Subject: Wheeled patrol robot for small sites

Hello,

We are a small metalworking firm that sells site-security equipment from a catalogue to guard firms and depot owners. They ask for a wheeled robot that patrols a yard at night and sends back daylight and thermal pictures. We expect to sell 100 a year.

It must pass a 600 mm gate, so that is the width limit. Length is limited to 700 mm, height to 1,000 mm with the cameras moving, and mass to 65 kg. It needs 70 mm of ground clearance, at least 0.9 m/s on the level, and must climb and park on 10 degree ramps. It must stop from full speed within 0.3 m without tipping, also from an emergency stop button on the outside.

Both cameras sit at least 700 mm above ground. They turn all the way round without ever unwinding, a full turn in 8 s, and look 80 degrees up and down.

A patrol shift is 6 hours. Recharging is from a mains socket within 10 hours, or at our dock. The dock gives 10 A through three level contacts stacked 20 mm apart, the middle one 191 mm above ground.

It works outdoors in rain and dust, to IP54. People grab these machines: with the robot held, the camera head must take 200 N forward or sideways, and either camera 150 N downward. The front must take a 1,000 N push.

You must use our laser scanner, looking ahead: 155 mm wide, 150 deep, 185 high, 3.7 kg, four M6 threads at 140 x 122 mm in its back. We want to change it without taking the robot apart.

Build cost should stay near 15,000 dollars, scanner included. Form tools for the whole robot may cost 25,000 dollars at most, and we have two fitters for assembly.

Regards

The designer's answer:

**What the yard asks of the wheels**

I plan with 57 kg, or 559 N. A 10 degree ramp pulls back with 559 x sin 10 = 97 N, and rolling adds about 17 N. On 260 mm tyres that is 114 x 0.13 / 2 = 7.4 N m a wheel. At 0.9 m/s the wheels turn at 66 rpm.

Four driven wheels would climb better, but they need four motors and scrub in every turn. I take two driven wheels in front and two swivel casters under the tail. A single caster would be cheaper, but would leave a triangle to stand on, under a tall head. The casters are 210 mm apart, and each sweeps a circle of 103 mm radius, so they just pass each other.

The stop decides where the weight goes. I limit braking to 11 N m a wheel: 2 x 11 / 0.13 = 169 N, or 2.97 m/s2. With the centre of mass 134 mm behind the axle and, by estimate, 290 mm up, the tail lifts at 559 x 134 / 290 = 258 N. With 14 N m a wheel the robot would stop in 0.14 m instead of 0.18 m, but 215 N would leave a margin of only a fifth, on an estimated height. The 11.8 kg battery therefore lies low, 159 mm behind the axle. Over the axle it would bring the centre of mass forward by 33 mm, and the tail would lift at 195 N, only 15% above full braking. For the same reason the stop button starts a controlled ramp; the contactor drops 0.8 s later, and the spring brakes close only at standstill.

**Two drives that are too long for the gate**

A 200 W servo motor gives 0.64 N m at 3,000 rpm. Through 40:1 that is 25.6 N m before losses, which I rate at 21, and 75 rpm, or 1.02 m/s. With its 20:1 planetary reducer and the gear case, a drive reaches 230 mm inward from the side plate's inner face, which stands 164 mm from the middle. Two drives in line would overlap by 132 mm, and still by 44 mm in a robot of the full 600 mm. So the last 2:1 is a spur pair, 22 and 44 teeth of module 1.5, with 49.5 mm between centres. It puts one motor ahead of the axle and the other behind it, and their 60 mm bodies pass with 39 mm between them.

The 20 mm axle runs in a 6204 and a 6002 bearing, 53.5 mm apart. A wheel carries about 186 N; with three times that for kerbs, the outer bearing sees 560 x 97.5 / 53.5 = 1,020 N, little for its size. The brakes hold 0.32 x 40 = 12.8 N m a wheel, or 197 N at the ground against 97 N on the ramp.

**Frame and covers within the tool budget**

A welded frame needs a fixture and straightening before bearings line up. I use 8 mm plates of 6061, laser-cut, then drilled and tapped in jigs; two fitters can screw them together. The nose plate is 4 mm 5052 with a top flange. The 1,000 N at mid-span gives 1,000 x 344 / 4 = 86 N m, over about 1,390 mm3 that is 62 MPa, against a yield near 190.

Injection moulds for the shell and lower body would break the 25,000 dollar limit by themselves. Both are vacuum-formed in ABS and routed. That asks for draft (2 and 1.5 degrees), rounded edges and an allowance for stretch: 4 and 6 mm sheets both end near 2.7 mm. Only the outsides are formed to size, so foam fills the gap between the two, and the tail bracket slides 3 mm each way until it meets its wall. The small covers and hoods are printed in PA12, which needs no tool.

**One column for scanner and cameras**

A scanner on the nose would need its own mount, and the cameras would need a column anyway. I hang it in the column with its sockets at the bottom. Two milled uprights leave 168 mm between them for its 155 mm. Four M6 screws hold it to the back plate; a front apron comes off after two screws and lays the plugs open.

With 200 N at the head, 380 mm above the foot, each upright takes 38 N m. Beside its cable channel the section modulus is about 5,000 mm3 against a forward pull, so the stress is under 8 MPa; sideways it is about 2,600 mm3, and the stress under 15 MPa. The uprights are sized by screws and cable, not by strength.

The stop button stands on the column's back, 611 mm above ground, in a printed box of its own. On the shell's tail it would sit only about 400 mm up, and one would have to stoop after a moving robot. It faces aft, because a hand coming down on it from above would meet the turning pods. Its lead climbs behind the back plate from the column's plug. Both contacts are normally closed, so a torn lead stops the robot too.

**Turning without unwinding**

The head turns round a hollow stainless spindle on two 6906 bearings. A slip ring inside passes power and network, so pan is endless. Both pods are clamped to one hollow shaft and tilt together.

Direct servo drives would need brakes. A 0.4 N m stepper, a 2:1 belt and a 50:1 worm set cost less and hold without current: the lead angle is 3.6 degrees, so friction above 0.063 locks it. Pan runs at 60 degrees a second. Starting a head of about 0.05 kg m2 in 0.2 s takes 0.3 N m plus seal drag, and I rate the axis at 5 N m. A 150 N hand on the end of a level pod, 72 mm out, puts 10.8 N m on the tilt, and 200 N forward on one pod, 111 mm from the pan axis, puts 22 N m on the pan. Whether the module 1 bronze teeth bear that has still to be worked out. Tilt runs to 90 degrees each way, and a pin in a groove stops it at 95.

The housing and its lid are investment-cast in A356, since milling that hollow form from a block wastes most of it. Its five bearing and gear seats carry 1 mm of stock and are machined from one datum.

**Charge, leads and water**

The battery holds 38.4 x 32 = 1,229 Wh, or 205 W over six hours. Scanner, computer, cameras, radio and the other electronics take about 77 W by their ratings, and the rest is for driving and losses. The on-board charger gives 4 A: 32 / 4 = 8 hours. Three brass strips in an acetal block meet the dock and stay dead away from it. Nothing drives while the mains cord is live.

Power runs in single cores from the battery through a breaker to a fuse board behind the left side cover. The head's two leads climb in the uprights. The shell's leads end in one plug behind the right side cover, and the column plugs into the frame as it is set down.

Foam strips close the covers, lip seals the shafts and O-rings the pods. Cooling air enters through a filter in the belly.

**Putting it together**

The frame is built on the bench and lowered into the lower body. Each drive is also built on the bench, then slid outward into its side plate and screwed from the wheel's side. Electronics, bridge and shell follow, then the column with its head and stop button, and the scanner. The battery then comes from below on its own floor plate and plugs itself in, and the side covers close the body.

**Check against the brief**

- Width 512 mm and length 606 mm: met. Height: met, 850 mm with the head level and about 886 mm as the sun shields swing past the top.
- Mass: met by estimate, 57 kg; the first robot is to be weighed.
- Clearance: met, 82 mm under the belly's screw heads.
- Speed: met, 1.02 m/s. Ramp: met by calculation for torque and brakes, though above 3 degrees the robot keeps to 0.4 m/s so that even locked wheels cannot tip it. Nose up, with the casters trailing 403 mm behind the axle, the drive wheels carry 559 x (269 x cos 10 - 290 x sin 10) / 403 = 298 N, so the climb needs a friction of 114 / 298 = 0.38; grip on a wet ramp, climbing and parked, is to be tested.
- Stop: 1.02² / (2 x 2.97) = 0.18 m plus reaction, to be tested. The margin against tipping is half, and rests on the estimated height of the centre of mass. Down 3 degrees, the steepest slope for full speed, 169 - 29 = 140 N is left, and the stop takes 0.21 m plus reaction. Stopping from the button without tipping: missed if it is pushed hard. A steady push on it tips the braking robot forward at (559 x 134 - 169 x 290) / (611 - 290) = 81 N, which moving the drive wheels forward must raise. The same push leaves 169 - 81 = 88 N to brake with, and the stop takes 57 x 1.02² / (2 x 88) = 0.34 m. That misses the 0.3 m, so the braking limit must rise again once the wheels stand further forward.
- Cameras: met; lenses at 791 mm when level and about 735 mm looking straight down, endless pan, a turn in 6 s, 90 degrees up and down.
- Six hours: to be tested. Mains charge: met, 8 hours. Dock contacts: met for height and pitch, 191 and 20 mm; they lie about 28 mm behind the front of the safety edge, and you must tell us how far your dock reaches, since the edge has yet to move further out.
- IP54: missed at the rear sockets, which have no flap and are sheltered only by their recess; the rest is to be tested. A sealed flap must close the recess. Its hinge and latches have to be worked out, with only 15 mm between the bezel and the shell's edge above it, and so has the pressure on a seal 240 mm long. The manual keeps mains charging under a roof.
- Head 200 N, camera 150 N, front 1,000 N: calculated for uprights and nose plate; the worm wheels' teeth must be worked out before release, and made larger if they fall short, and the whole load paths are to be tested. Standing free against such a pull is missed: the robot tips forward at 559 x 134 / 791 = 95 N on the head, and parked nose down on 10 degrees at 559 x (134 x cos 10 - 290 x sin 10) / 791 = 58 N. The drive wheels and nose must move forward, into the 94 mm of length left, which the safety edge must share; how far has to be worked out with the grip on ramps. Even all of it would give at most 559 x 228 / 791 = 161 N on the level, so a sign on the head's lid also warns against pulling it.
- Scanner: met; it comes out with the column in place.
- Cost and tools: not costed. Formed covers, printed parts, laser-cut plates and the worm drives serve them. Before release, quotes must be set against the 15,000 dollars for the build and the 25,000 for all form tools, those for casting included.
- Two fitters for 100 robots a year: not shown; the hours for each robot have to be worked out from the assembly steps.

Two trade-offs remain, and neither can stay. The rubber safety edge leads the tyres by only about 11 mm and is narrower than the track, so scanner and ultrasonic sensors must slow the robot to 0.1 m/s near obstacles. The edge must span all 512 mm and stand further out, by the stopping distance measured from 0.1 m/s down a 10 degree ramp. A foot passes under it at 230 mm, so ahead of the tyres it must reach down to 70 mm, and a trial with a shoe must show that it feels the toe before the tyre does; the dock must still reach under its middle. And changing the battery means hanging the robot by its side plates. A stand must carry it before anyone reaches underneath, with a lifting table for the battery. The stand's height has to be worked out, and how it keeps the robot from swinging as the battery leaves.

1. Work out the four changes that are left: drive wheels and nose further forward, the safety edge, the flap and the stand. The model that follows has none of them yet.
2. Redo the tipping, stopping and ramp sums for the new wheel position, also parked nose down, and with a hand pushing the stop button forward as the robot brakes. Redo the 1,000 N sum for a push on the edge's ends, outside the side plates. Work out the worm wheels' teeth and the assembly hours, and set quotes against both cost limits.
3. Release waits for all but the stand, and the first battery waits for that.

design.py (build123d, millimetres) builds the pieces and their assembly, and ends with product, the parts list, where each made piece names the folder of its shop programs. Its other words: bodies: what moves as one, the first standing still; joins: how the copies of a body hold; joints: a tree, each at 0 in the pose drawn; stops: copies that meet at the end of a range; couples: gears, screws, belts and cables; rolls: how it runs on the floor; cables: drawn only; order: each copy with the way it comes from, and how far; show: about six seconds of the product at work; along: threaded on before the wire is fixed; yearly: how many are made in a year; spec: the ratings, loads, sizes and flows of such a product; drives: what moves each axis; tools: tool points with their payload. Part 1 of 6:

FILE: design.py
"""Wheeled security patrol robot: differential drive, laser scanner and a twin-pod pan-tilt head. The nose points to +y."""

import math
from functools import cache

from build123d import *


def sin(a):
    return math.sin(math.radians(a))


def cos(a):
    return math.cos(math.radians(a))


def tan(a):
    return math.tan(math.radians(a))


# ---------------------------------------------------------------- sizes
# Shell: the sheet, and the wall that forming leaves of it
SHELL_SHEET, SHELL_WALL, SHELL_DRAFT, SHELL_BLEND = 4, 2.7, 2, 8
SHELL_HALF, SHELL_NOSE, SHELL_TAIL, SHELL_CORNER = 235, 117.5, -454.5, 52
SKIRT_Z, BAND_Z, BRIDGE_TOP = 275, 306, 405
DECK_Z = BRIDGE_TOP + SHELL_WALL
DECK_FRONT, DECK_REAR = -109, -238
SHOULDER, FRONT_SLOPE, REAR_SLOPE = 27, 22, 21
PAD_Z, PAD_HALF, PAD_REAR, PAD_LEAN, PAD_DROP, PAD_BLEND = 362, 180, -418, 24, 34, 4
MAST_X, MAST_Y, MAST_Z, MAST_HOLE = 138, -320, 386, 16
BUTTON_X, BUTTON_Y, BUTTON_HOLE = 93, -387, 22.3
MAST_WASHER, DECK_WASHER, WASHER_THICK = (21, MAST_HOLE), (30, 22), (1, 0.8)  # rubber washers under the fittings, free and fitted
SONAR_X, SONAR_Z, SONAR_D = 81.5, 291, 19
SEAM_CUTTER, SEAM_DEPTH, HOOD_MARGIN = 3, 0.7, 15

# Side covers; the fuses stand right behind the left one. They lie on the shell instead of in a rebate
HATCH_Y, HATCH_MARGIN, HATCH_SHEET, HATCH_FOAM, HATCH_GAP = (-396, 48), 8, 1.5, 1.5, 1
HATCH_SCREW_Y, HATCH_SCREW_H = (-268, -80), 27
HATCH_LAND, HATCH_TAB, HATCH_CORNER = 9, (26, 36), 6
CLIP_H, CLIP_RUN, CLIP_Y, CLIP_X = 16, 195, -405, (-50, 50, 150)  # ties of the shell's looms on its right shoulder, bonnet and pad
FLAP, FLAP_LIP = (154, 116), (148, 64, 10)  # inner edge and length of a cover's flap on the deck; place, length and height of its finger lip

# Lower body, formed likewise. Forming sizes only the outsides, so foam fills a wide gap to the shell, and the tail bracket slides to its wall
TUB_SHEET, TUB_WALL, TUB_DRAFT, TUB_BLEND = 6, 2.7, 1.5, 7
TUB_TOP, TUB_HALF, TUB_NOSE, TUB_TAIL, TUB_CORNER = 299, 229.5, 112, -449, 46.5
BELLY_Z, BELLY_FRONT, BELLY_REAR, RAMP, SKIRT_RAKE = 84, 70, -240, 36, 32
TAIL_Z, HIP_HALF, HIP_CORNER, HIP_BLEND, HIP_Z = 116, 206, 47, 3, (216, 223, 241, 248)
WELL_HALF, WELL_BLEND, ARCH_R, TUB_HOLE = 196, 10, 138, 62
CASTER_BAY, WELL_WALL, WELL_LIP, WELL_FOAM = (368, 152, 40), 3, 4, (6, 4)  # opening under the tail, its wall, and its seal free and fitted
AXLE_SKIRT, ACCESS_D = (76, 56, 2), 10  # and the plugged holes through which a driver reaches the screws of the drives
SHELL_FOAM, TAIL_SPACER, TAIL_PLAY = 4.5, 20, 3  # the last is how far the tail bracket slides each way
SADDLE, SADDLE_BOSS, SADDLE_BOND = (12, 8, 3), 6, 0.1  # width, reach under the screw and crown of the saddles on the rim; boss; bond line
NOTCH = (24, 280)  # width and floor of the notches that pass the ultrasonic sensors
INLET_MAT, FILTER_FRAME, FILTER_GRID = (108, 44, 5), (144, 66, 8), (27, 24, 4)  # air inlet in the belly; pitch, width and count of its windows
FILTER_COVER, FILTER_PLAY, FILTER_SCREW, LOUVRES = (132, 52, 4), 0.3, 60, (6, 3.5, 7)  # pitch, width and count of the slots, which look aft

# Frame
PLATE, SHEET = 8, 4
FRAME_HALF = 164
EDGE_X = FRAME_HALF + PLATE / 2
CROSS_HALF = 176
FLOOR_Z, FLOOR_PLATE = BELLY_Z + TUB_WALL, (2 * CROSS_HALF, 130, 4)  # the floor plate carries the battery, and drops out of the belly with it
FLOOR_FOAM, FLOOR_STRIP = (6, 4.2), (7, 3)  # its seal, free and fitted; height and lead-in of that strip
LIFT_HOLE, LIFT_D = (-134, 383), 17  # over the centre of mass: with the side covers off, both side plates take a hook or one 16 mm bar
CASTER_TOP, CASTER_PLATE_Y, CASTER_PLATE_HALF = 155, (-439, -262), 197
BAY_Z = CASTER_TOP + PLATE
BEAM_HALF, BEAM_HIGH = 190, 35
RAIL_Z, RAIL_Y = 270, (-420, 97)
BRIDGE_Y = (-231, -116)
TRAY_Y, TRAY_SLOT = (-76, 86), (100, 58, 120, 36)
NOSE_PLATE_H, NOSE_FLANGE, NOSE_RELIEF = (135, 267), 40, 11
BATTERY, BATTERY_Y = (276, 124, 195), -159
FLOOR_Y = (BATTERY_Y - FLOOR_PLATE[1] / 2, BATTERY_Y + FLOOR_PLATE[1] / 2)
PAN_SHEET, STRAP_SHEET, STRAP_WIDE, STRAP_Y, STRAP_X, STRAP_END = 1.5, 2, 30, 40, 153, 162
BATTERY_Z, BATTERY_PAD, STRAP_HIGH = BELLY_Z + PLATE + PAN_SHEET, (250, 25, 3), BATTERY[2] + 2
PACK_X, PACK_PLUG = -90, (48, 16, 14)  # the battery plugs itself in as it comes up, and no lead hangs on it
PACK_SOCKET, PACK_FLANGE, PACK_EAR, PACK_FLOAT, PACK_FUNNEL = (56, 24, -18, 14), (84, 32, 3), 36, 2, 3
SHELF_Z, SHELF, SHELF_SCREW = 308, (44, 50, 26), (18, 15)  # the socket's bracket: its reach past the socket's middle, its width and its drop

# Wheels and drives; stations run outward along the axle from the inner face of the side plate
AXLE_Z, TYRE_D, TYRE_Z, LUGS, TYRE_GROOVE = 130, 260, (38, 92), 56, (2, 2.5)
RIM_D, RIM_LIP, RIM_WALL, RIM_WEB, RIM_PCD, RIM_PILOT = 206, 214, 5, (52, 60), 84, 50
MODULE, PINION_TEETH, GEAR_TEETH, BACKLASH, REDUCER = 1.5, 22, 44, 0.1, 20
OFFSET = MODULE * (PINION_TEETH + GEAR_TEETH) / 2
COVER_Z, CASE_Z, CASE_FLOOR, BOSS_Z, BOSS_D = -42, -28, -4, 39, 58
CASE_HALF, CASE_NOSE, CASE_SCREW, DOWELS = 41.5, 33, (35, 29), ((-22, 36), (76, 0))
COVER_SLOT, DOWEL_DEEP = (5, 4.05), 8  # the cover takes its second dowel in a slot that points at the first; depth of the dowels' seats
GEAR_Z, PINION_Z, AXLE_D, AXLE_END = (-25, -7), (-37, -26, -6), 20, 46
BEARING_Z, HUB_Z, HUB_NOSE, HUB_FLANGE = (14, 28), (28, 42, 47, 55), 32, 100
AXLE_KEYS, AXLE_KEYWAY, MOTOR_KEYWAY = ((-14, 18), (37, 16)), (6, 12.8), (5, 9.3)  # DIN 6885: middle and length of the keys, width and reach of the keyways
AXLE_SEAL, AXLE_THREAD, COVER_RELIEF, RIM_FLOOR = (HUB_NOSE, 47, 7), 16, 1.5, HUB_Z[3] + 1
AXLE_SHIM = 1
REDUCER_SPIGOT, MOTOR_SHAFT = 40, 14
REDUCER_LONG, SERVO_LONG, REDUCER_PCD, SERVO_PCD = 76, 112, 52, 70  # 60 mm servo frame
SERVO_Z = COVER_Z - REDUCER_LONG
CASTER_X, CASTER_Y, CASTER_D, CASTER_WIDE, TRAIL, CASTER_HOLES = 105, -363, 125, 32, 40, (80, 60)

# Nose fittings; heights run up the drafted wall
BUMPER, BUMPER_H, BUMPER_LEAD = (352, 32, 30), 246, 60
STRIP, STRIP_H, STRIP_PITCH, STRIP_SCREW, STRIP_SUNK, STRIP_CHAMFER = (102, 12, 8), 191, 20, 35, 6, 0.8
BLOCK, BLOCK_FLANGE, BLOCK_LAP, BLOCK_SCREW = (120, 64, 8), (148, 6.5), 5, (67, 22)
TERMINAL, TERMINAL_HOLE = (4, 7, 15, 4), 9  # brass pillar in the back of each strip: thread, flats, length and stud
HOOD_X, HOOD_H, HOOD_WIDE, HOOD_SCREW = 138, 156, 68, (20, 12)
HOOD_PROFILE = ((0, -20), (8, -17), (8, -13), (6, -11), (16, 6), (16, 10), (0, 21))
DROP_SENSOR = (46, 10, 8)

# Tail fittings
WINDOW_H, WINDOW, BEZEL = 220, (224, 64), (246, 80)
PANEL, PANEL_H, PANEL_SHEET, PANEL_SCREW = (240, 78), 222, 2, (58, 198, 257)
BRACKET_OUT, BRACKET_HALF, BRACKET_TOP, BRACKET_FOOT = -TUB_WALL - TAIL_SPACER, 160, 274, (24, 52)
BRACKET_EAR, BRACKET_SLOTS, BRACKET_RELIEF = 130, ((138, 153), -378), 10  # the foot's long ends have the slots, and clear a caster screw's tip
PANEL_OUT, PANEL_FOAM = BRACKET_OUT + PANEL_SHEET, (3, 2)  # seal between panel and bezel, free and fitted
PANEL_EARTH, FITTING_GASKET = (-60, 222), (1, 0.8)  # the panel's earth stud; gaskets under inlet and meter, free and fitted
PORTS, PORT_SCREW = ((-92, 206.5), (-92, 225), (-92, 241)), 15
RESET, INLET, METER, ROCKER, BREAKER = (-36, 238), (-20, 211), (18, 237), (20, 210), (90, 226)
INLET_SCREW, ROCKER_SCREW = 20, 10  # IEC 60320 C14 mains inlet with a fuse drawer
DIN_RAIL, RAIL_SCREW, RAIL_POST = (80, 35, 27, 7.5, 1), 32, 50  # EN 60715 top-hat rail for the breaker's two 18 mm modules, on two spacers

# Column
PAN_Y = -176
FOOT, FOOT_CORNER, FOOT_SCREW, COLUMN_SHEET = (260, 110, 6), 5.5, (118, 38), 3
FOOT_FOAM, FOOT_DOWEL = (2, 1.4), 4  # seal round the foot, free and fitted, and how far its two dowels stand into it
FOOT_HOLE, FOOT_SLOT = 4.1, 6  # the foot slips over its right dowel with a hole, and over the left with a slot of that width
PLUG_Y, COLUMN_PLUG, PLUG_FLANGE, PLUG_EAR = -16.5, (72, 14), (96, 20, 3), 43  # the column plugs into the bridge as it is set down
SOCKET_WASHER = (7, 3.2, 0.5)  # ISO 7089 M3, between the bridge and each ear of the socket, so that the foot seats before the plug bottoms
COLUMN_Z, COLUMN_HIGH = BRIDGE_TOP + FOOT[2], 247
POST, POST_X, POST_Y, POST_LUG, POST_CHANNEL = (24, 42), 96, -3, (68, 6, 28), (-8, 18, 14, 28)
BACK_HALF, BACK_FLANGE, BACK_SCREW = 84, 25, (30, -35)
APRON_Y, APRON_HIGH, APRON_SCREW = 6, 56, (76, 36)
APRON_POST = (16, 10, 44)  # the apron comes off two posts to the front, and lays the scanner's plugs open
GROMMET = (6, 3.4, 7)
CAP_Z, CAP_WING, CAP_STEP, CAP_DEEP, CAP_HOLE, CAP_ROOM = COLUMN_Z + COLUMN_HIGH, (216, 19), (152, 45), 98, 64, (132, 54, 28)
CAP_BLEND, CAP_CORNER, EDGE_BREAK = 5, 2, 1
SCANNER, SCANNER_Z, SCANNER_SCREW = (155, 150, 185), 469, (70, 22, 144)
# Box of the stop button on the column's back: side, depth and wall; width and thickness of its flange; its height over the foot
STOP_BOX, STOP_FLANGE, STOP_BOX_Z, STOP_BOX_SCREW = (52, 46, 3), (84, 5.2), 200, (36, 18)
STOP_LEAD = (11, 16)  # where its lead leaves the column, over the foot, and how far behind the column it climbs

# Head; y runs from the pan axis
NECK_Z = CAP_Z + CAP_STEP[1]
NECK, NECK_FLANGE, NECK_SCREW, NECK_FLOOR = (92, 86, 30), (132, 96, 3), (58.5, 39.5), 5
HEAD_Z, HEAD_FLOOR, HEAD_SIDE, HEAD_WALL, HEAD_TOP = 737, 5, 6, 5, 845
HEAD_HALF, HEAD_FRONT, HEAD_REAR, HEAD_TAPER = 62, 54, -119, (49, -74)
HEAD_CHIN, HEAD_HEEL, LID_BROW, LID_CHAMFER = 7, (20, 25), (-86, 819), (12, 5)
LID_Z, LID_RAKE, LID_GAP, LID_WALL, LID_SCREWS = 829.5, 8.5, 1.5, 4, ((53, 45), (40, -112))
TILT_Z, GASKET = 799, 2
# The seats of pan hub, cartridges and worm carriers are cast with stock, and faced from the pan hub's seat and pilot
SEAT_STOCK, HUB_PAD, CARTRIDGE_PAD = 1, 64, 66
FLOOR_PAD, WALL_PAD, WALL_LEDGE = (-24, -69, 40, -20), (-66, -20), 9
# Pan and tilt gearing
SPINDLE_D, SPINDLE_FLANGE, SPINDLE_PILOT, SPINDLE_PCD, SPINDLE_TOP, CABLE_BORE = 30, (59, 5), 45, 52, 74, 11
PAN_BEARINGS, PAN_HUB_D, PAN_HUB_BORE, PAN_HUB_PCD = (11, 30), 60, 43, 53.5
SLIP_RING, SLIP_PCD, SLIP_SOCKET = (22, 28, 44, 2.4), 35, (14, 9, 8)
WORM_MODULE, WORM_D, WORM_BACKLASH, WHEEL_TEETH, WHEEL_WIDE, WHEEL_HUB = 1, 16, 0.05, 50, 10, (34, 6)
WORM_ANGLE = math.degrees(math.asin(WORM_MODULE / WORM_D))
WORM_LEAD = math.pi * WORM_MODULE / cos(WORM_ANGLE)
WORM_REACH = round((WORM_D + WHEEL_TEETH * WORM_MODULE / cos(WORM_ANGLE)) / 2, 2)
WORM_HIGH, WORM_HALF, WORM_BORE, WORM_HUB, WORM_PIN, WORM_END, WHEEL_OUTSIDE = 15, 11, 8, (12.5, 18), 2.5, 52, 53
FAR_LUG, NEAR_LUG, SPINE, LUG_HIGH = (-22, -15), (32, 36), (-20, -11), 25
THRUST_BOSS, THRUST_HOLE = (25, 12), 14  # start and reach of the boss for the thrust bearing, and the hole in its shoulder
STEPPER_AT, STEPPER_SIDE, STEPPER_LONG, STEPPER_HOLES = (-41.7, 28), 42, 38, 31  # NEMA 17
BELT_SET, CARRIER_RECESS = 1.2, (9, 2.5)  # slots that tension the belt; recesses for the heads of the carriers' screws
PULLEY_X, PULLEY_LONG, PULLEY_TEETH, BELT_X, BELT_WIDE = 38.5, 14, (16, 32), 45.25, 6  # GT2
RETAINER_SCREW, RETAINER_SHEET, WORM_THREAD = 11.5, 2, 6
CARRIER_SCREWS, CARRIER_DOWELS, CARRIER_POSTS, READER_SCREW = (-8, 18), (-17, 27), (-17, 18), 6
PULL_DOWEL, ENCODER_RING = (5, 3, 6), (46, 4)  # diameter, thread and its depth; the read head clears both the ring and the worm by 1
SHAFT_D, SHAFT_COLLAR, SHAFT_HALF, SHAFT_SLOT = 20, 23, 85, (8, 40, 9)
CARTRIDGE_X, CARTRIDGE_D, CARTRIDGE_FLANGE, CARTRIDGE_PCD = 47, 44, (61, 3), 53
NECK_SEAL, TILT_SEAL = (PAN_HUB_D, 75, 8), (SHAFT_D, 32, 7)
WHEEL_KEY_SIZE, WHEEL_KEYWAY, SHAFT_FLAT, WORM_FLAT = (14, 4), (4, 11.8), (8, 2), (PULLEY_X - 0.5, PULLEY_X + 6.5, 2.5)
SLIP_ROOM, RELIEF, CARRIER_R, BONDED = 40, (18.4, 2), 5.5, 0.02  # the last is the play of a seat for retaining compound
TILT_RANGE, TILT_STOP, STOP_PIN, STOP_GROOVE = 90, 95, (19.5, 3), (3.2, 2)  # a pin of each pod runs in a groove of its cartridge
HEAD_BOARD, HEAD_BOARD_X, HEAD_BOARD_Z, HEAD_POSTS = (72, 92), 10, 85, (70, 55)  # on two spacers from the floor and two from the pan carrier
# Pods
POD, POD_X, POD_WALL, POD_CORNER = (90, 128, 88), 111, 4, 10
MOUTH, LAND, PLUG_PLAY = (3, 7), (3.5, 13), 0.1  # wall and depth of the tube's mouth, which the O-ring passes untouched, and of its sealing land
PLUG_GROOVE, PLUG_CORD = (-11, 2, 1.05), 1.5  # floor, width and depth of the groove for the O-ring
FACE_THICK, REAR_CAP, PLUG_SCREW, POD_HUB, POD_HUB_PCD = 12, (6, 7, 30), (25, 4.5), (48, 15), 32
POD_CLAMP, CLAMP_SCREW, CLAMP_GAP = (10, 38), 14.5, 0.3  # the bar that draws a flat of the tilt shaft into the hub
# Faces of the pods, cameras and wiper
LENS_Z, LAMP, LAMP_D, LIGHT_SENSOR, CELL = -8, (17, 29), 16, (31, 7), (50, 45, 4)
THERMAL_WINDOW, CAP_FLOOR, ARM_THICK = 36, 2, 2.5
THERMAL_STEPS = ((46, 1), (THERMAL_WINDOW + 0.2, 3), (33, FACE_THICK))
WIPER, WIPER_LONG, WIPER_MOTOR, WIPER_WALL, WIPER_GLAND = (-31, -24), 58, (12, 34), 4, (4.6, 1.3)
ARM_Z, ARM_WIDE, BLADE, BLADE_PRESS, WIPER_SWEEP = 3, 7, 0.5, 0.3, 105  # the thin lip folds over as it wipes
PARK, PARK_MAGNET, PARK_SENSOR = 32, (4, 1.5), (5, 14, 2)  # a Hall switch feels the parked arm's magnet through the face's last 2 mm
CAMERA, CAMERA_SHEET, CAMERA_SCREW = (44, 84, 50), 2, (34, 12, 12, 28)
THERMAL_LONG, ENCODER, ENCODER_SCREW = 62, (42, 16), 16  # the video encoder is screwed to the back of the thermal core
# Sun shields and rating plate
SHIELD, SHIELD_SHEET, SHIELD_GAP, SHIELD_R, SHIELD_SCREW, SHIELD_CORNER = (-43, 52, 20, 144), 2, 3, 10, 8, 5
RATING_PLATE, RATING_SCREW = (50, 24, 0.8), 21
WARNING_SIGN, SIGN_Y = (80, 30, 0.3), -16

# Electrics: length, width and height of each case, and the places of its sockets
DRIVER, DRIVER_AT, DRIVER_PORTS = (118, 76, 34), (0, 222), (-44, -14, 14, 44)
CONVERTER, CONVERTER_AT, CONVERTER_PORTS = (96, 56, 22), (-312, 238), (-36, -12, 12, 36)
RADIO, RADIO_AT, RADIO_PORTS, SWITCH_PORTS = (84, 60, 24), (-174, 344), (-32, -16, 16), (-32, -16, 0, 16, 32)
COMPUTER, COMPUTER_AT, COMPUTER_PORTS = (124, 100, 44), (-92, -18), tuple(range(-49, 50, 14))
IMU, IMU_AT = (30, 30, 16), (8, -10)
FAN, FAN_HOLES, FAN_HOLE, FRONT_FAN, REAR_FAN = (50, 15), 40, 47, (0, 54), (35, -318)
FAN_FILTER, GRILLE = 5, (32, 6, 10)
SPEAKER_AT, CONTACTOR_AT, ROUND_UNIT, EAR = (34, -369), (106, -300), (46,), 6
CHARGER, CHARGER_AT, CHARGER_PORTS, EARTH_AT = (120, 84, 48), (-63, -312), (-36, -16, 30), (-30, -378)
SHELL_SOCKET, SHELL_SOCKET_AT, SHELL_NOSE_PLUG, SHELL_PLUG_SCREW = (64, 20, 16), (-174, 330), (46, 14, 10), 28  # behind the right side cover
POWER_BOARD, POWER_BOARD_AT, FUSE_PEG = (120, 84), (-174, 332), ((26, -1), 2.4)  # on the outer face of the left side plate
CONTROL_BOARD, CONTROL_BOARD_AT = (130, 96), (95, -22)
BOARD_THICK, BOARD_CORNER, BOARD_MARGIN, STANDOFF = 1.6, 3, 5, 10
POWER_PLUGS = {"24 V": (6, -12), "12 V": (-6, -12), "charger": (-18, -12), "meter": (6, -34), "switch": (-6, -34)}
POWER_EDGE_PLUGS = {"battery": (1, 14), "drives": (1, -16), "dock": (-1, -12), "pack": (-1, 18)}  # these lie flat: the edge, and the place along it
CONTROL_ROWS = (
    (40, ("charger", "fan 2", "drop 1", "drop 2", "bumper", "fan 1", "driver 1")),
    (28, ("imu", "computer", None, None, None, None, "driver 2")),
    (-28, ("supply", "battery", "dock", "rocker", "reset", "stop", "24 V")),
    (-40, (None, "shell", None, "contactor", "network", "scanner", "head")),
)
CONTROL_PLUGS = {name: (-48 + 16 * k, y) for y, row in CONTROL_ROWS for k, name in enumerate(row) if name}
HEAD_PLUGS = {
    "supply": (-22, 24), "network": (-11, 24), "video": (4, 24), "wiper": (18, 24), "lamps": (29, 24),
    "tilt encoder": (-14, -31), "pan encoder": (-2, -31), "tilt motor": (-14, -40), "pan motor": (21, -40),
}

# ISO metric threads: pitch and clearance hole; heads as diameter, height and key
PITCH = {2: 0.4, 2.5: 0.45, 3: 0.5, 4: 0.7, 5: 0.8, 6: 1, 8: 1.25}
CLEAR = {2: 2.4, 2.5: 2.9, 3: 3.4, 4: 4.5, 5: 5.5, 6: 6.6, 8: 9}
CAP_HEAD = {2: (3.8, 2, 1.5), 3: (5.5, 3, 2.5), 4: (7, 4, 3), 5: (8.5, 5, 4), 6: (10, 6, 5), 8: (13, 8, 6)}
BUTTON_HEAD = {2.5: (4.7, 1.3, 1.5), 3: (5.7, 1.65, 2), 4: (7.6, 2.2, 2.5), 5: (9.5, 2.75, 3), 6: (10.5, 3.3, 4), 8: (14, 4.4, 5)}
SUNK_HEAD = 2.24
CAP, BUTTON, SUNK, GRUB, TAPPING = "ISO4762", "ISO7380", "ISO10642", "ISO4026", "TAPPING"
SLIP, TIGHT, K5, LEAD_IN = 0.03, 0.02, 0.01, 0.5  # play of a sliding seat, grip of a pressed one and of a bearing's shaft, and their chamfer

# ---------------------------------------------------------------- places
UP, DOWN, FORE, AFT, RIGHT, LEFT = (0, 0, 1), (0, 0, -1), (0, 1, 0), (0, -1, 0), (1, 0, 0), (-1, 0, 0)
SIDES = (1, -1)
HERE = Location()
ON_BASE = (Align.CENTER, Align.CENTER, Align.MIN)
BELOW = (Align.CENTER, Align.CENTER, Align.MAX)


def facing(point, way, across=None):
    return Plane(origin=point, x_dir=across, z_dir=way).location


def corners(x, y, z=0, way=UP, about=(0, 0)):
    return [facing((about[0] + i * x, about[1] + j * y, z), way) for i in SIDES for j in SIDES]


def circle_of(pcd, count, z=0, way=UP, start=45, about=(0, 0)):
    return [facing((about[0] + pcd / 2 * cos(a), about[1] + pcd / 2 * sin(a), z), way) for a in (start + 360 * k / count for k in range(count))]


def within(frames, places):
    return [frame * place for frame in frames for place in places]


def seen_from(frame, places):
    return [frame.inverse() * place for place in places]


def deeper(places, depth):
    return [place * Pos(0, 0, -depth) for place in places]


def tub_lean(z):
    return (TUB_TOP - z) * tan(TUB_DRAFT)


def band_lean(z):
    return (z - SKIRT_Z) * tan(SHELL_DRAFT)


def shoulder_lean(z):
    return band_lean(BAND_Z) + (z - BAND_Z) * tan(SHOULDER)


NOSE = facing((0, TUB_NOSE - tub_lean(0), 0), (0, cos(TUB_DRAFT), -sin(TUB_DRAFT)), LEFT)
TAIL = facing((0, TUB_TAIL + tub_lean(0), 0), (0, -cos(TUB_DRAFT), -sin(TUB_DRAFT)), RIGHT)
SHOULDERS = [facing((s * (SHELL_HALF - shoulder_lean(BAND_Z)), 0, BAND_Z), (s * cos(SHOULDER), 0, sin(SHOULDER)), (0, s, 0)) for s in SIDES]
BONNET = facing((0, DECK_FRONT, DECK_Z), (0, sin(FRONT_SLOPE), cos(FRONT_SLOPE)), RIGHT)
SONARS = [facing((s * SONAR_X, y - way * band_lean(SONAR_Z), SONAR_Z), (0, way * cos(SHELL_DRAFT), sin(SHELL_DRAFT))) for y,
          way in ((SHELL_NOSE, 1), (SHELL_TAIL, -1)) for s in SIDES]
BAND_SEATS = [facing((s * (SHELL_HALF - band_lean(SONAR_Z)), 60, SONAR_Z), (s, 0, 0))
              for s in SIDES] + [facing((s * 152, SHELL_TAIL + band_lean(SONAR_Z), SONAR_Z), AFT) for s in SIDES]
BAND_GAP = SHELL_HALF - band_lean(SONAR_Z) - SHELL_WALL - TUB_HALF + tub_lean(SONAR_Z)
SADDLES = [facing(seat.position, Plane(seat).z_dir, Vector(UP).cross(Plane(seat).z_dir)) for seat in BAND_SEATS]
SADDLE_BACK = facing((0, 0, -SHELL_WALL - BAND_GAP - TUB_WALL - SADDLE_BOSS), DOWN)
HATCH_SEATS = [frame * Pos(s * y, HATCH_SCREW_H) for s, frame in zip(SIDES, SHOULDERS) for y in HATCH_SCREW_Y]
CLIP_SEATS = ([SHOULDERS[0] * Pos(y, CLIP_H) for y in HATCH_SCREW_Y] + [BONNET * Pos(x, CLIP_RUN) for x in CLIP_X]
              + [Pos(x, CLIP_Y, PAD_Z) for x in CLIP_X])
WELL_WALLS = [facing((s * (WELL_HALF - tub_lean(AXLE_Z)), 0, AXLE_Z), (s * cos(TUB_DRAFT), 0, -sin(TUB_DRAFT))) for s in SIDES]
ACCESS_HOLES = [facing((s * (WELL_HALF - tub_lean(z)), i * CASE_SCREW[0], z), (s, 0, 0)) for s in SIDES for i in SIDES
                for z in (AXLE_Z + CASE_SCREW[1], AXLE_Z - CASE_SCREW[1])]
BAY, FILTER_SEAT = Pos(0, -362, TAIL_Z + TUB_WALL), Pos(0, 0, FLOOR_Z)
MASTS = [Pos(s * MAST_X, MAST_Y, MAST_Z) for s in SIDES]
LAMP_SEAT = Pos(BUTTON_X, BUTTON_Y, PAD_Z)
SIDE_PLATES = [facing((x, 0, 0), RIGHT, FORE) for x in (FRAME_HALF, -FRAME_HALF - PLATE)]
DRIVES = [facing((s * FRAME_HALF, 0, AXLE_Z), (s, 0, 0), (0, -s, 0)) for s in SIDES]
PINIONS = [d * Pos(OFFSET, 0) * Rot(0, 0, 180 / PINION_TEETH) for d in DRIVES]
CASTERS = [Pos(s * CASTER_X, CASTER_Y) for s in SIDES]
CASTER_WHEELS = within(CASTERS, [facing((0, -TRAIL, CASTER_D / 2), RIGHT)])
HOODS = [NOSE * Pos(-s * HOOD_X, HOOD_H) for s in SIDES]
HOOD_WINDOW = facing((0, -2.5, 11), (0, -10, 17), RIGHT)
BLOCK_SEAT = NOSE * Pos(0, STRIP_H, -TUB_WALL - SHEET)
STRIP_SEATS = [Pos(0, k * STRIP_PITCH, BLOCK[2] - STRIP_SUNK) for k in (1, 0, -1)]
STRAPS = [Pos(0, BATTERY_Y + s * STRAP_Y, BATTERY_Z) for s in SIDES]


def on_walls(y, z):
    return [facing((s * FRAME_HALF, y, z), (-s, 0, 0), FORE) for s in SIDES]


def on_panel(spot, out=0):
    return TAIL * Pos(*spot, PANEL_OUT + out)


def ears(case):
    return [Pos(s * (case[0] / 2 + EAR), 0, 2) for s in SIDES]


def board_holes(size, z=0, way=UP):
    return corners(size[0] / 2 - BOARD_MARGIN, size[1] / 2 - BOARD_MARGIN, z, way)


TRAY_TOP = RAIL_Z + SHEET
DRIVERS, CONVERTERS, RADIOS = on_walls(*DRIVER_AT), on_walls(*CONVERTER_AT), on_walls(*RADIO_AT)
COMPUTER_SEAT, IMU_SEAT = Pos(*COMPUTER_AT, TRAY_TOP), Pos(*IMU_AT, TRAY_TOP) * Rot(0, 0, 90)
FANS = [Pos(*FRONT_FAN, TRAY_TOP), Pos(*REAR_FAN, BAY_Z + FAN_FILTER)]
SPEAKER_SEAT, CONTACTOR_SEAT = Pos(*SPEAKER_AT, BAY_Z), Pos(*CONTACTOR_AT, BAY_Z) * Rot(0, 0, 90)
CHARGER_SEAT, EARTH_SEAT = Pos(*CHARGER_AT, BAY_Z), Pos(*EARTH_AT, BAY_Z)
POWER_SEAT = facing((-FRAME_HALF - PLATE - STANDOFF, *POWER_BOARD_AT), LEFT, AFT)
CONTROL_SEAT = Pos(*CONTROL_BOARD_AT, TRAY_TOP + STANDOFF)
PACK_SEAT, SHELF_WALL = Pos(PACK_X, BATTERY_Y, SHELF_Z), -FRAME_HALF - PACK_X
SHELL_SOCKET_SEAT = facing((FRAME_HALF + PLATE, *SHELL_SOCKET_AT), RIGHT, FORE)
SHELL_PLUG_SEAT = SHELL_SOCKET_SEAT * Pos(0, 0, SHELL_SOCKET[2])
INLET_SEAT, METER_SEAT = (on_panel(spot, FITTING_GASKET[1]) for spot in (INLET, METER))
PANEL_STUD = on_panel(PANEL_EARTH) * facing((0, 0, 0), DOWN)
RAIL_BACK = -PANEL_SHEET - SHEET - RAIL_POST - DIN_RAIL[4]
COLUMN = Pos(0, PAN_Y, COLUMN_Z)
POSTS = [COLUMN * Pos(s * POST_X, POST_Y) for s in SIDES]
COLUMN_PLUG_SEAT, FOOT_DOWELS = COLUMN * Pos(0, PLUG_Y), [post * Pos(0, 0, FOOT_DOWEL - FOOT[2]) for post in POSTS]
COLUMN_SOCKET_SEAT = COLUMN_PLUG_SEAT * Pos(0, 0, -SOCKET_WASHER[2])
APRON_POSTS = [COLUMN * Pos(s * APRON_SCREW[0], APRON_Y - COLUMN_SHEET - APRON_POST[1] / 2) for s in SIDES]
BACK_Y = -CAP_DEEP / 2
SCANNER_SEAT = Pos(0, PAN_Y + BACK_Y + COLUMN_SHEET, SCANNER_Z)
STOP_BOX_SEAT = COLUMN * facing((0, BACK_Y, STOP_BOX_Z), AFT, RIGHT)
STOP_SEAT = STOP_BOX_SEAT * Pos(0, 0, STOP_BOX[1])
STOP_BUSHES = [facing((0, BACK_Y, STOP_LEAD[0]), AFT), facing((0, -STOP_BOX[0] / 2, STOP_LEAD[1]), AFT)]  # seen from the column, and from the box
CAP_SEAT, NECK_SEAT, HEAD = Pos(0, PAN_Y, CAP_Z), Pos(0, PAN_Y, NECK_Z), Pos(0, PAN_Y, HEAD_Z)
SEAM = Pos(0, 0, LID_Z - HEAD_Z) * Rot(LID_RAKE, 0, 0)
BROW = facing((0, (HEAD_REAR + LID_BROW[0]) / 2, (LID_BROW[1] + HEAD_TOP) / 2 - HEAD_Z), (0, LID_BROW[1] - HEAD_TOP, LID_BROW[0] - HEAD_REAR), RIGHT)
SPINE_Y, HEAD_ROW = sum(SPINE) / 2, HEAD_BOARD[1] / 2 - BOARD_MARGIN
HEAD_BOARD_SEAT = Pos(HEAD_BOARD_X, SPINE_Y - WORM_REACH + HEAD_ROW, HEAD_BOARD_Z)
HEAD_BOARD_HOLES = board_holes(HEAD_BOARD)[::2] + [Pos(x - HEAD_BOARD_X, -HEAD_ROW) for x in CARRIER_POSTS]
HEAD_POST_FEET = [HEAD_BOARD_SEAT * hole * Pos(0, 0, -HEAD_POSTS[k // 2]) for k, hole in enumerate(HEAD_BOARD_HOLES)]
TILT = Pos(0, PAN_Y, TILT_Z)
WORM_DRIVES = [HEAD * Pos(0, -WORM_REACH, HEAD_FLOOR), TILT * facing((HEAD_SIDE - HEAD_HALF, -WORM_REACH, 0), RIGHT, DOWN)]
WORM_AXIS, STEPPER_AXIS = facing((0, 0, WORM_HIGH), RIGHT, FORE), facing((0, *STEPPER_AT), RIGHT, FORE)
WHEEL_SEAT = Pos(0, WORM_REACH, WORM_HIGH) * Rot(0, 0, -90)
WHEEL_KEY = facing((SHAFT_D / 2 - 2.5, 0, 3), RIGHT, UP)
CARTRIDGES = [TILT * facing((s * HEAD_HALF, 0, 0), (s, 0, 0), (0, s, 0)) for s in SIDES]
PODS = [TILT * Pos(s * POD_X, 0) for s in SIDES]
TUBES = [PODS[0], PODS[1] * Rot(0, 0, 180)]
FACES = [pod * facing((0, POD[1] / 2, 0), FORE, LEFT) for pod in PODS]
REAR_CAPS = [pod * facing((0, -POD[1] / 2, 0), AFT, RIGHT) for pod in PODS]
POD_HUB_SEAT = facing((POD_WALL - POD[0] / 2, 0, 0), RIGHT, FORE)
STOP_PIN_SEAT = Pos(0, -STOP_PIN[0], HEAD_HALF + CARTRIDGE_FLANGE[1] - STOP_GROOVE[1] + 0.2 - POD_X + POD[0] / 2 - POD_WALL)
CLAMP_X, CLAMP_Z = SHAFT_D / 2 - SHAFT_FLAT[1], POD_HUB[1] - SHAFT_FLAT[0]
CAMERAS = [face * Pos(0, LENS_Z, -FACE_THICK) * Rot(0, 0, turn) for face, turn in zip(FACES, (0, 180))]
WIPER_SPOT = Pos(-WIPER[0], WIPER[1])
WIPER_SEAT, PARK_SPOT = FACES[1] * WIPER_SPOT, WIPER_SPOT * Pos(0, PARK, -PARK_SENSOR[2])
MAGNET_SEAT = Pos(0, PARK, ARM_Z)
LAMP_SPOTS = [Pos(s * LAMP[0], LAMP[1]) for s in SIDES]
PROBE = Pos(-93, PAN_Y + POST_Y + POST[1] / 2 + 3, 545)


def plug_seats(z):
    """The three radial screws of a face plate or rear cap, seen from that plug."""
    return [facing((0, POD[2] / 2, z), FORE)] + [facing((s * PLUG_SCREW[0], -POD[2] / 2, z), AFT) for s in SIDES]


# Seats of screws within their own unit; a seat's z points out of the head
CASE_SEATS = corners(*CASE_SCREW, PLATE)
REDUCER_SEATS = circle_of(REDUCER_PCD, 4, CASE_Z - 5.5, about=(OFFSET, 0))
SERVO_SEATS = circle_of(SERVO_PCD, 4, SERVO_Z - 7, DOWN, about=(OFFSET, 0))
RIM_SEATS = circle_of(RIM_PCD, 6, RIM_WEB[1], start=30)
PINION_GRUB = facing((-12, 0, PINION_Z[0] + 5.5), LEFT)
BUMPER_SEATS = [facing((u, BUMPER_H, -TUB_WALL - SHEET), DOWN) for u in (-140, 0, 140)]
BLOCK_SEATS = corners(*BLOCK_SCREW, -BLOCK_FLANGE[1], DOWN)
STRIP_SCREWS = [facing((s * STRIP_SCREW, 0, STRIP_SUNK - BLOCK[2] - BLOCK_FLANGE[1]), DOWN) for s in SIDES]
TERMINAL_SEAT = facing((0, 0, -TERMINAL[2]), DOWN)
HOOD_SEATS = [facing((s * HOOD_SCREW[0], HOOD_SCREW[1], -TUB_WALL - SHEET), DOWN) for s in SIDES]
PANEL_SEATS = [Pos(s * PANEL_SCREW[0], h, PANEL_OUT) for s in SIDES for h in PANEL_SCREW[1:]]
PORT_SEATS = [Pos(u + s * PORT_SCREW, h, PANEL_OUT) for u, h in PORTS for s in SIDES]
INLET_SEATS = [Pos(INLET[0] + s * INLET_SCREW, INLET[1], PANEL_OUT + FITTING_GASKET[1] + 3) for s in SIDES]
ROCKER_SEATS = [Pos(ROCKER[0] + s * ROCKER_SCREW, ROCKER[1], PANEL_OUT) for s in SIDES]
RAIL_SEATS = [facing((BREAKER[0] + s * RAIL_SCREW, BREAKER[1], PANEL_OUT + RAIL_BACK), DOWN) for s in SIDES]
TAIL_SEATS = [Pos(s * 152, 191) for s in SIDES]
FILTER_SEATS = [facing((s * FILTER_SCREW, 0, -FILTER_COVER[2]), DOWN) for s in SIDES]
SHELF_SEATS = [facing((SHELF_WALL - PLATE, s * SHELF_SCREW[0], -SHELF_SCREW[1]), LEFT) for s in SIDES]
PACK_SOCKET_SEATS = [Pos(s * PACK_EAR, 0, PACK_FLANGE[2]) for s in SIDES]
SHELL_PLUG_SEATS = [Pos(s * SHELL_PLUG_SCREW, 0, SHELL_SOCKET[2]) for s in SIDES]
FAN_SEATS = corners(FAN_HOLES / 2, FAN_HOLES / 2, FAN[1])[::3]
FOOT_SEATS = corners(*FOOT_SCREW)
POST_BASE_SEATS = [facing((0, s * 12, -FOOT[2]), DOWN) for s in SIDES]
POST_LUG_SEATS = [facing((0, s * POST_LUG[2], COLUMN_HIGH - POST_LUG[1]), DOWN) for s in SIDES]
BACK_BASE_SEATS = [facing((s * BACK_SCREW[0], BACK_SCREW[1], -FOOT[2]), DOWN) for s in SIDES]
BACK_TOP_SEATS = [Pos(s * BACK_SCREW[0], BACK_SCREW[1], COLUMN_HIGH + 27) for s in SIDES]
APRON_SEATS = [facing((s * APRON_SCREW[0], APRON_Y, APRON_SCREW[1]), FORE) for s in SIDES]
APRON_POST_SEAT = facing((0, 0, -FOOT[2]), DOWN)
COLUMN_PLUG_SEATS = [Pos(s * PLUG_EAR, 0, PLUG_FLANGE[2]) for s in SIDES]
COLUMN_SOCKET_SEATS = [facing((s * PLUG_EAR, 0, -FOOT[2] - PLATE - PLUG_FLANGE[2]), DOWN) for s in SIDES]
SCANNER_SEATS = [facing((s * SCANNER_SCREW[0], -COLUMN_SHEET, z), AFT) for s in SIDES for z in SCANNER_SCREW[1:]]
STOP_BOX_SEATS = corners(*STOP_BOX_SCREW, STOP_FLANGE[1])
NECK_SEATS = corners(*NECK_SCREW, NECK_FLANGE[2])
SPINDLE_SEATS = circle_of(SPINDLE_PCD, 4, 0, DOWN)
SLIP_SEATS = circle_of(SLIP_PCD, 3, -SLIP_RING[3], DOWN, 0)
PAN_HUB_SEATS = circle_of(PAN_HUB_PCD, 4, HEAD_FLOOR)
CARRIER_SEATS, CARRIER_PINS = ([facing((x, SPINE_Y, 0), DOWN) for x in row] for row in (CARRIER_SCREWS, CARRIER_DOWELS))
READER_SEATS = [Pos(s * READER_SCREW, SPINE_Y, LUG_HIGH + 4) for s in SIDES]
STEPPER_SEATS = within([STEPPER_AXIS], corners(STEPPER_HOLES / 2, STEPPER_HOLES / 2, NEAR_LUG[1]))
RETAINER_SEATS = [Pos(0, s * RETAINER_SCREW, NEAR_LUG[1] + RETAINER_SHEET) for s in SIDES]
WORM_PIN_SEAT = facing((0, 0, (WORM_HALF + WORM_HUB[1]) / 2), FORE)
CARTRIDGE_SEATS = circle_of(CARTRIDGE_PCD, 4, CARTRIDGE_FLANGE[1])
LID_SEATS = [SEAM * Pos(s * x, y, LID_GAP + 2.5) for x, y in LID_SCREWS for s in SIDES]
RATING_SEATS = [Pos(s * RATING_SCREW, 0, RATING_PLATE[2]) for s in SIDES]
POD_HUB_SEATS = circle_of(POD_HUB_PCD, 4, -POD_WALL, DOWN)
CLAMP_SEATS = [facing((CLAMP_X + POD_CLAMP[0], s * CLAMP_SCREW, (CLAMP_Z + POD_HUB[1]) / 2), RIGHT) for s in SIDES]
BRACKET_SEATS = [facing((CAMERA_SCREW[0], s * CAMERA_SCREW[1], -CAMERA_SHEET), DOWN) for s in SIDES]
CAMERA_SEATS = [facing((CAMERA[0] / 2 + CAMERA_SHEET, 0, -z), RIGHT) for z in CAMERA_SCREW[2:]]
ENCODER_SEATS = corners(ENCODER_SCREW, ENCODER_SCREW, -THERMAL_LONG - ENCODER[1], DOWN)[::3]
SHIELD_SEATS = [Pos(0, s * SHIELD_SCREW, POD[2] / 2 + SHIELD_GAP + SHIELD_SHEET) for s in SIDES]
WIPER_MOTOR_GRUB = WIPER_SPOT * facing((WIPER_MOTOR[0] / 2 + 4, 0, -6.5), RIGHT)
WIPER_GRUB = facing((0, -4, 4.5), AFT)


def on_edges(ys, z, way):
    return [facing((s * EDGE_X, y, z), way) for s in SIDES for y in ys]


def outside_housing(places, sunk=0):
    """Places under both worm carriers, moved out through the housing's wall."""
    return [frame * place * Pos(0, 0, wall - sunk) for frame, wall in zip(WORM_DRIVES, (HEAD_FLOOR, HEAD_SIDE)) for place in places]


# Every screw: standard, thread, length and seats. Those in metal go in with a removable thread-locker that also seals; it is not drawn
SCREWS = {
    "Floor screw": (SUNK, 4, 16, on_edges([BATTERY_Y + 50 * k for k in (-1, 0, 1)], BELLY_Z, DOWN)),
    "Caster plate screw": (CAP, 4, 16, on_edges((-405, -310), CASTER_TOP, DOWN)),
    "Beam screw": (CAP, 4, 16, [Pos(x, CASTER_PLATE_Y[1] - PLATE, BAY_Z) for x in (-148, 78, 148)]),
    "Nose plate screw": (CAP, 5, 10, [NOSE * facing((-s * (FRAME_HALF + PLATE + SHEET), h, -30), (-s, 0, 0)) for s in SIDES for h in (185, 250)]),
    "Tail bracket screw": (BUTTON, 4, 10, [Pos(s * x, BRACKET_SLOTS[1], BAY_Z + SHEET) for s in SIDES for x in BRACKET_SLOTS[0]]),
    "Belly screw": (BUTTON, 4, 12, on_edges((-70, 50), BELLY_Z, DOWN)),
    "Nose screw": (BUTTON, 4, 8, [NOSE * Pos(s * 121, 210) for s in SIDES]),
    "Tail screw": (BUTTON, 4, 10, within([TAIL], TAIL_SEATS)),
    "Filter screw": (SUNK, 3, 8, within([FILTER_SEAT], FILTER_SEATS)),
    "Pack bracket screw": (BUTTON, 4, 12, within([PACK_SEAT], SHELF_SEATS)),
    "Pack socket screw": (BUTTON, 4, 8, within([PACK_SEAT], PACK_SOCKET_SEATS)),
    "Shell socket screw": (BUTTON, 4, 8, within([SHELL_SOCKET_SEAT], ears(SHELL_SOCKET))),
    "Shell plug screw": (CAP, 3, 25, within([SHELL_PLUG_SEAT], SHELL_PLUG_SEATS)),

    "Strap screw": (CAP, 5, 10, within(STRAPS, [Pos(s * STRAP_X, 0, STRAP_SHEET) for s in SIDES])),
    "Tray screw": (BUTTON, 4, 12, on_edges((-62, 72), TRAY_TOP, UP)),
    "Bridge screw": (SUNK, 4, 16, on_edges((-200, -150), BRIDGE_TOP, UP)),
    "Deck screw": (BUTTON, 4, 10, corners(163, 47, DECK_Z + HATCH_SHEET, UP, (0, PAN_Y))),
    "Band screw": (SUNK, 3, 16, deeper(BAND_SEATS, 0.1)),
    "Side cover screw": (BUTTON, 3, 6, deeper(HATCH_SEATS, -HATCH_GAP - HATCH_SHEET)),
    "Case screw": (CAP, 5, 45, within(DRIVES, CASE_SEATS)),
    "Reducer screw": (CAP, 5, 16, within(DRIVES, REDUCER_SEATS)),
    "Servo screw": (CAP, 4, 16, within(DRIVES, SERVO_SEATS)),
    "Pinion set screw": (GRUB, 4, 5, within(PINIONS, [PINION_GRUB])),
    "Hub screw": (BUTTON, 8, 16, within(DRIVES, [Pos(0, 0, HUB_Z[2] + 4)])),
    "Rim screw": (CAP, 6, 16, within(DRIVES, RIM_SEATS)),
    "Caster screw": (BUTTON, 8, 12, within(CASTERS, corners(CASTER_HOLES[0] / 2, CASTER_HOLES[1] / 2, CASTER_TOP - 4, DOWN))),
    "Bumper screw": (BUTTON, 4, 12, within([NOSE], BUMPER_SEATS)),
    "Block screw": (CAP, 3, 10, within([BLOCK_SEAT], BLOCK_SEATS)),
    "Strip screw": (CAP, 3, 12, within(within([BLOCK_SEAT], STRIP_SEATS), STRIP_SCREWS)),
    "Terminal screw": (BUTTON, 4, 8, within(within([BLOCK_SEAT], STRIP_SEATS), [TERMINAL_SEAT * Pos(0, 0, 0.5)])),
    "Hood screw": (TAPPING, 2.9, 13, within(HOODS, HOOD_SEATS)),
    "Panel screw": (BUTTON, 3, 6, within([TAIL], PANEL_SEATS)),
    "Port screw": (BUTTON, 3, 6, within([TAIL], PORT_SEATS)),
    "Inlet screw": (BUTTON, 3, 12, within([TAIL], INLET_SEATS)),
    "Rocker screw": (CAP, 2, 5, within([TAIL], ROCKER_SEATS)),
    "Breaker screw": (BUTTON, 4, 8, within([TAIL], RAIL_SEATS)),
    "Wall unit screw": (BUTTON, 4, 8, within(DRIVERS, ears(DRIVER)) + within(CONVERTERS, ears(CONVERTER)) + within(RADIOS, ears(RADIO))),
    "Tray unit screw": (BUTTON, 4, 6, within([COMPUTER_SEAT], ears(COMPUTER)) + within([IMU_SEAT], ears(IMU))),
    "Bay unit screw": (BUTTON, 4, 8, within([SPEAKER_SEAT, CONTACTOR_SEAT], ears(ROUND_UNIT)) + within([CHARGER_SEAT], ears(CHARGER))),
    "Fan screw": (CAP, 3, 20, within(FANS[:1], FAN_SEATS)),
    "Exhaust screw": (CAP, 3, 25, within(FANS[1:], FAN_SEATS)),
    "Board screw": (BUTTON, 3, 6, within([POWER_SEAT], board_holes(POWER_BOARD, BOARD_THICK)) + within([CONTROL_SEAT],
            board_holes(CONTROL_BOARD, BOARD_THICK))),
    "Foot screw": (BUTTON, 5, 12, within([COLUMN], FOOT_SEATS)),
    "Connector screw": (BUTTON, 3, 8, within([COLUMN_PLUG_SEAT], COLUMN_PLUG_SEATS) + within([COLUMN_SOCKET_SEAT], COLUMN_SOCKET_SEATS)),
    "Upright screw": (SUNK, 6, 20, within(POSTS, POST_BASE_SEATS)),
    "Lug screw": (CAP, 4, 16, within(POSTS, POST_LUG_SEATS)),
    "Flange screw": (SUNK, 3, 10, within([COLUMN], BACK_BASE_SEATS)),
    "Apron post screw": (SUNK, 4, 16, within(APRON_POSTS, [APRON_POST_SEAT])),
    "Apron screw": (BUTTON, 4, 10, within([COLUMN], APRON_SEATS)),
    "Back plate screw": (CAP, 3, 30, within([COLUMN], BACK_TOP_SEATS)),
    "Scanner screw": (BUTTON, 6, 10, within([SCANNER_SEAT], SCANNER_SEATS)),
    "Stop box screw": (BUTTON, 3, 8, within([STOP_BOX_SEAT], STOP_BOX_SEATS)),
    "Neck screw": (BUTTON, 6, 12, within([NECK_SEAT], NECK_SEATS)),
    "Spindle screw": (CAP, 4, 10, within([NECK_SEAT], SPINDLE_SEATS)),
    "Slip ring screw": (BUTTON, 3, 6, within([NECK_SEAT], SLIP_SEATS)),
    "Pan hub screw": (SUNK, 3, 12, within([HEAD], PAN_HUB_SEATS)),
    "Carrier screw": (BUTTON, 4, 10, outside_housing(CARRIER_SEATS, CARRIER_RECESS[1])),
    "Reader screw": (BUTTON, 3, 10, within(WORM_DRIVES, READER_SEATS)),
    "Stepper screw": (BUTTON, 3, 8, within(WORM_DRIVES, STEPPER_SEATS)),
    "Retainer screw": (BUTTON, 3, 8, within(within(WORM_DRIVES, [WORM_AXIS]), RETAINER_SEATS)),
    "Worm end screw": (BUTTON, 3, 6, within(WORM_DRIVES, [WORM_AXIS * Pos(0, 0, PULLEY_X + PULLEY_LONG + 0.5)])),
    "Worm set screw": (GRUB, 3, 4, within(WORM_DRIVES, [WORM_AXIS * facing((6.5, 0, PULLEY_X + 2.75), RIGHT)])),
    "Motor set screw": (GRUB, 3, 4, within(WORM_DRIVES, [STEPPER_AXIS * facing((0, 6, PULLEY_X + 2.75), FORE)])),
    "Cartridge screw": (SUNK, 3, 8, within(CARTRIDGES, CARTRIDGE_SEATS)),
    "Lid screw": (CAP, 3, 10, within([HEAD], LID_SEATS)),
    "Head board screw": (BUTTON, 3, 6, within([HEAD * HEAD_BOARD_SEAT], deeper(HEAD_BOARD_HOLES, -BOARD_THICK))),
    "Rating plate screw": (BUTTON, 2.5, 4, within([HEAD * BROW], RATING_SEATS)),
    "Pod hub screw": (SUNK, 3, 10, within(within(TUBES, [POD_HUB_SEAT]), POD_HUB_SEATS)),
    "Pod clamp screw": (CAP, 4, 20, within(within(TUBES, [POD_HUB_SEAT]), CLAMP_SEATS)),
    "Face screw": (SUNK, 3, 8, within(FACES, plug_seats(-PLUG_SCREW[1]))),
    "Rear cap screw": (SUNK, 3, 8, within(REAR_CAPS, plug_seats(-PLUG_SCREW[1]))),
    "Camera bracket screw": (BUTTON, 3, 8, within(CAMERAS, BRACKET_SEATS)),
    "Camera screw": (BUTTON, 3, 6, within(CAMERAS, CAMERA_SEATS)),
    "Encoder screw": (CAP, 3, 20, within(CAMERAS[:1], ENCODER_SEATS)),
    "Shield screw": (BUTTON, 3, 8, within(TUBES, SHIELD_SEATS)),
    "Wiper motor set screw": (GRUB, 3, 4, [FACES[1] * WIPER_MOTOR_GRUB]),
    "Wiper set screw": (GRUB, 2, 3, [WIPER_SEAT * WIPER_GRUB]),
}


def seats(name, frame=HERE, depth=0):
    """The seats of these screws in a piece's own coordinates, so far down their shanks."""
    return seen_from(frame, deeper(SCREWS[name][3], depth))


# ---------------------------------------------------------------- features
def drilled(places, d, depth):
    with Locations(*places):
        Cylinder(d / 2, depth, align=BELOW, mode=Mode.SUBTRACT)


def slotted(place, long, wide, depth):
    with BuildSketch(Plane(place)) as slot:
        SlotOverall(long, wide)
    extrude(slot.sketch, -depth, mode=Mode.SUBTRACT)


def cleared(places, thread, depth):
    drilled(deeper(places, -0.5), CLEAR[thread], depth + 1)


def tapped(places, thread, depth):
    """A blind tapped hole, drilled two pitches deeper than its thread."""
    drilled(places, thread, depth)
    drilled(places, thread - PITCH[thread], depth + 2 * PITCH[thread])


def countersunk(places, thread, depth):
    cleared(places, thread, depth)
    rim = SUNK_HEAD * thread / 2
    with Locations(*deeper(places, -0.3)):
        Cone(thread / 2, rim + 0.3, rim + 0.3 - thread / 2, align=BELOW, mode=Mode.SUBTRACT)


def counterbored(places, thread, depth, head):
    cleared(places, thread, depth)
    drilled(deeper(places, -head), CAP_HEAD[thread][0] + 1, head)


def turned(*profile, mode=Mode.ADD):
    """Revolves a profile of (diameter, z) about z."""
    with BuildSketch(Plane.XZ) as half:
        Polygon(*[(d / 2, z) for d, z in profile], align=None)
    revolve(half.sketch, Axis.Z, mode=mode)


def ring(outer, inner, z0, z1):
    turned((inner, z0), (outer, z0), (outer, z1), (inner, z1))


def rod(d, z0, z1, at=(0, 0), mode=Mode.ADD):
    with Locations((*at, min(z0, z1))):
        Cylinder(d / 2, abs(z1 - z0), align=ON_BASE, mode=mode)
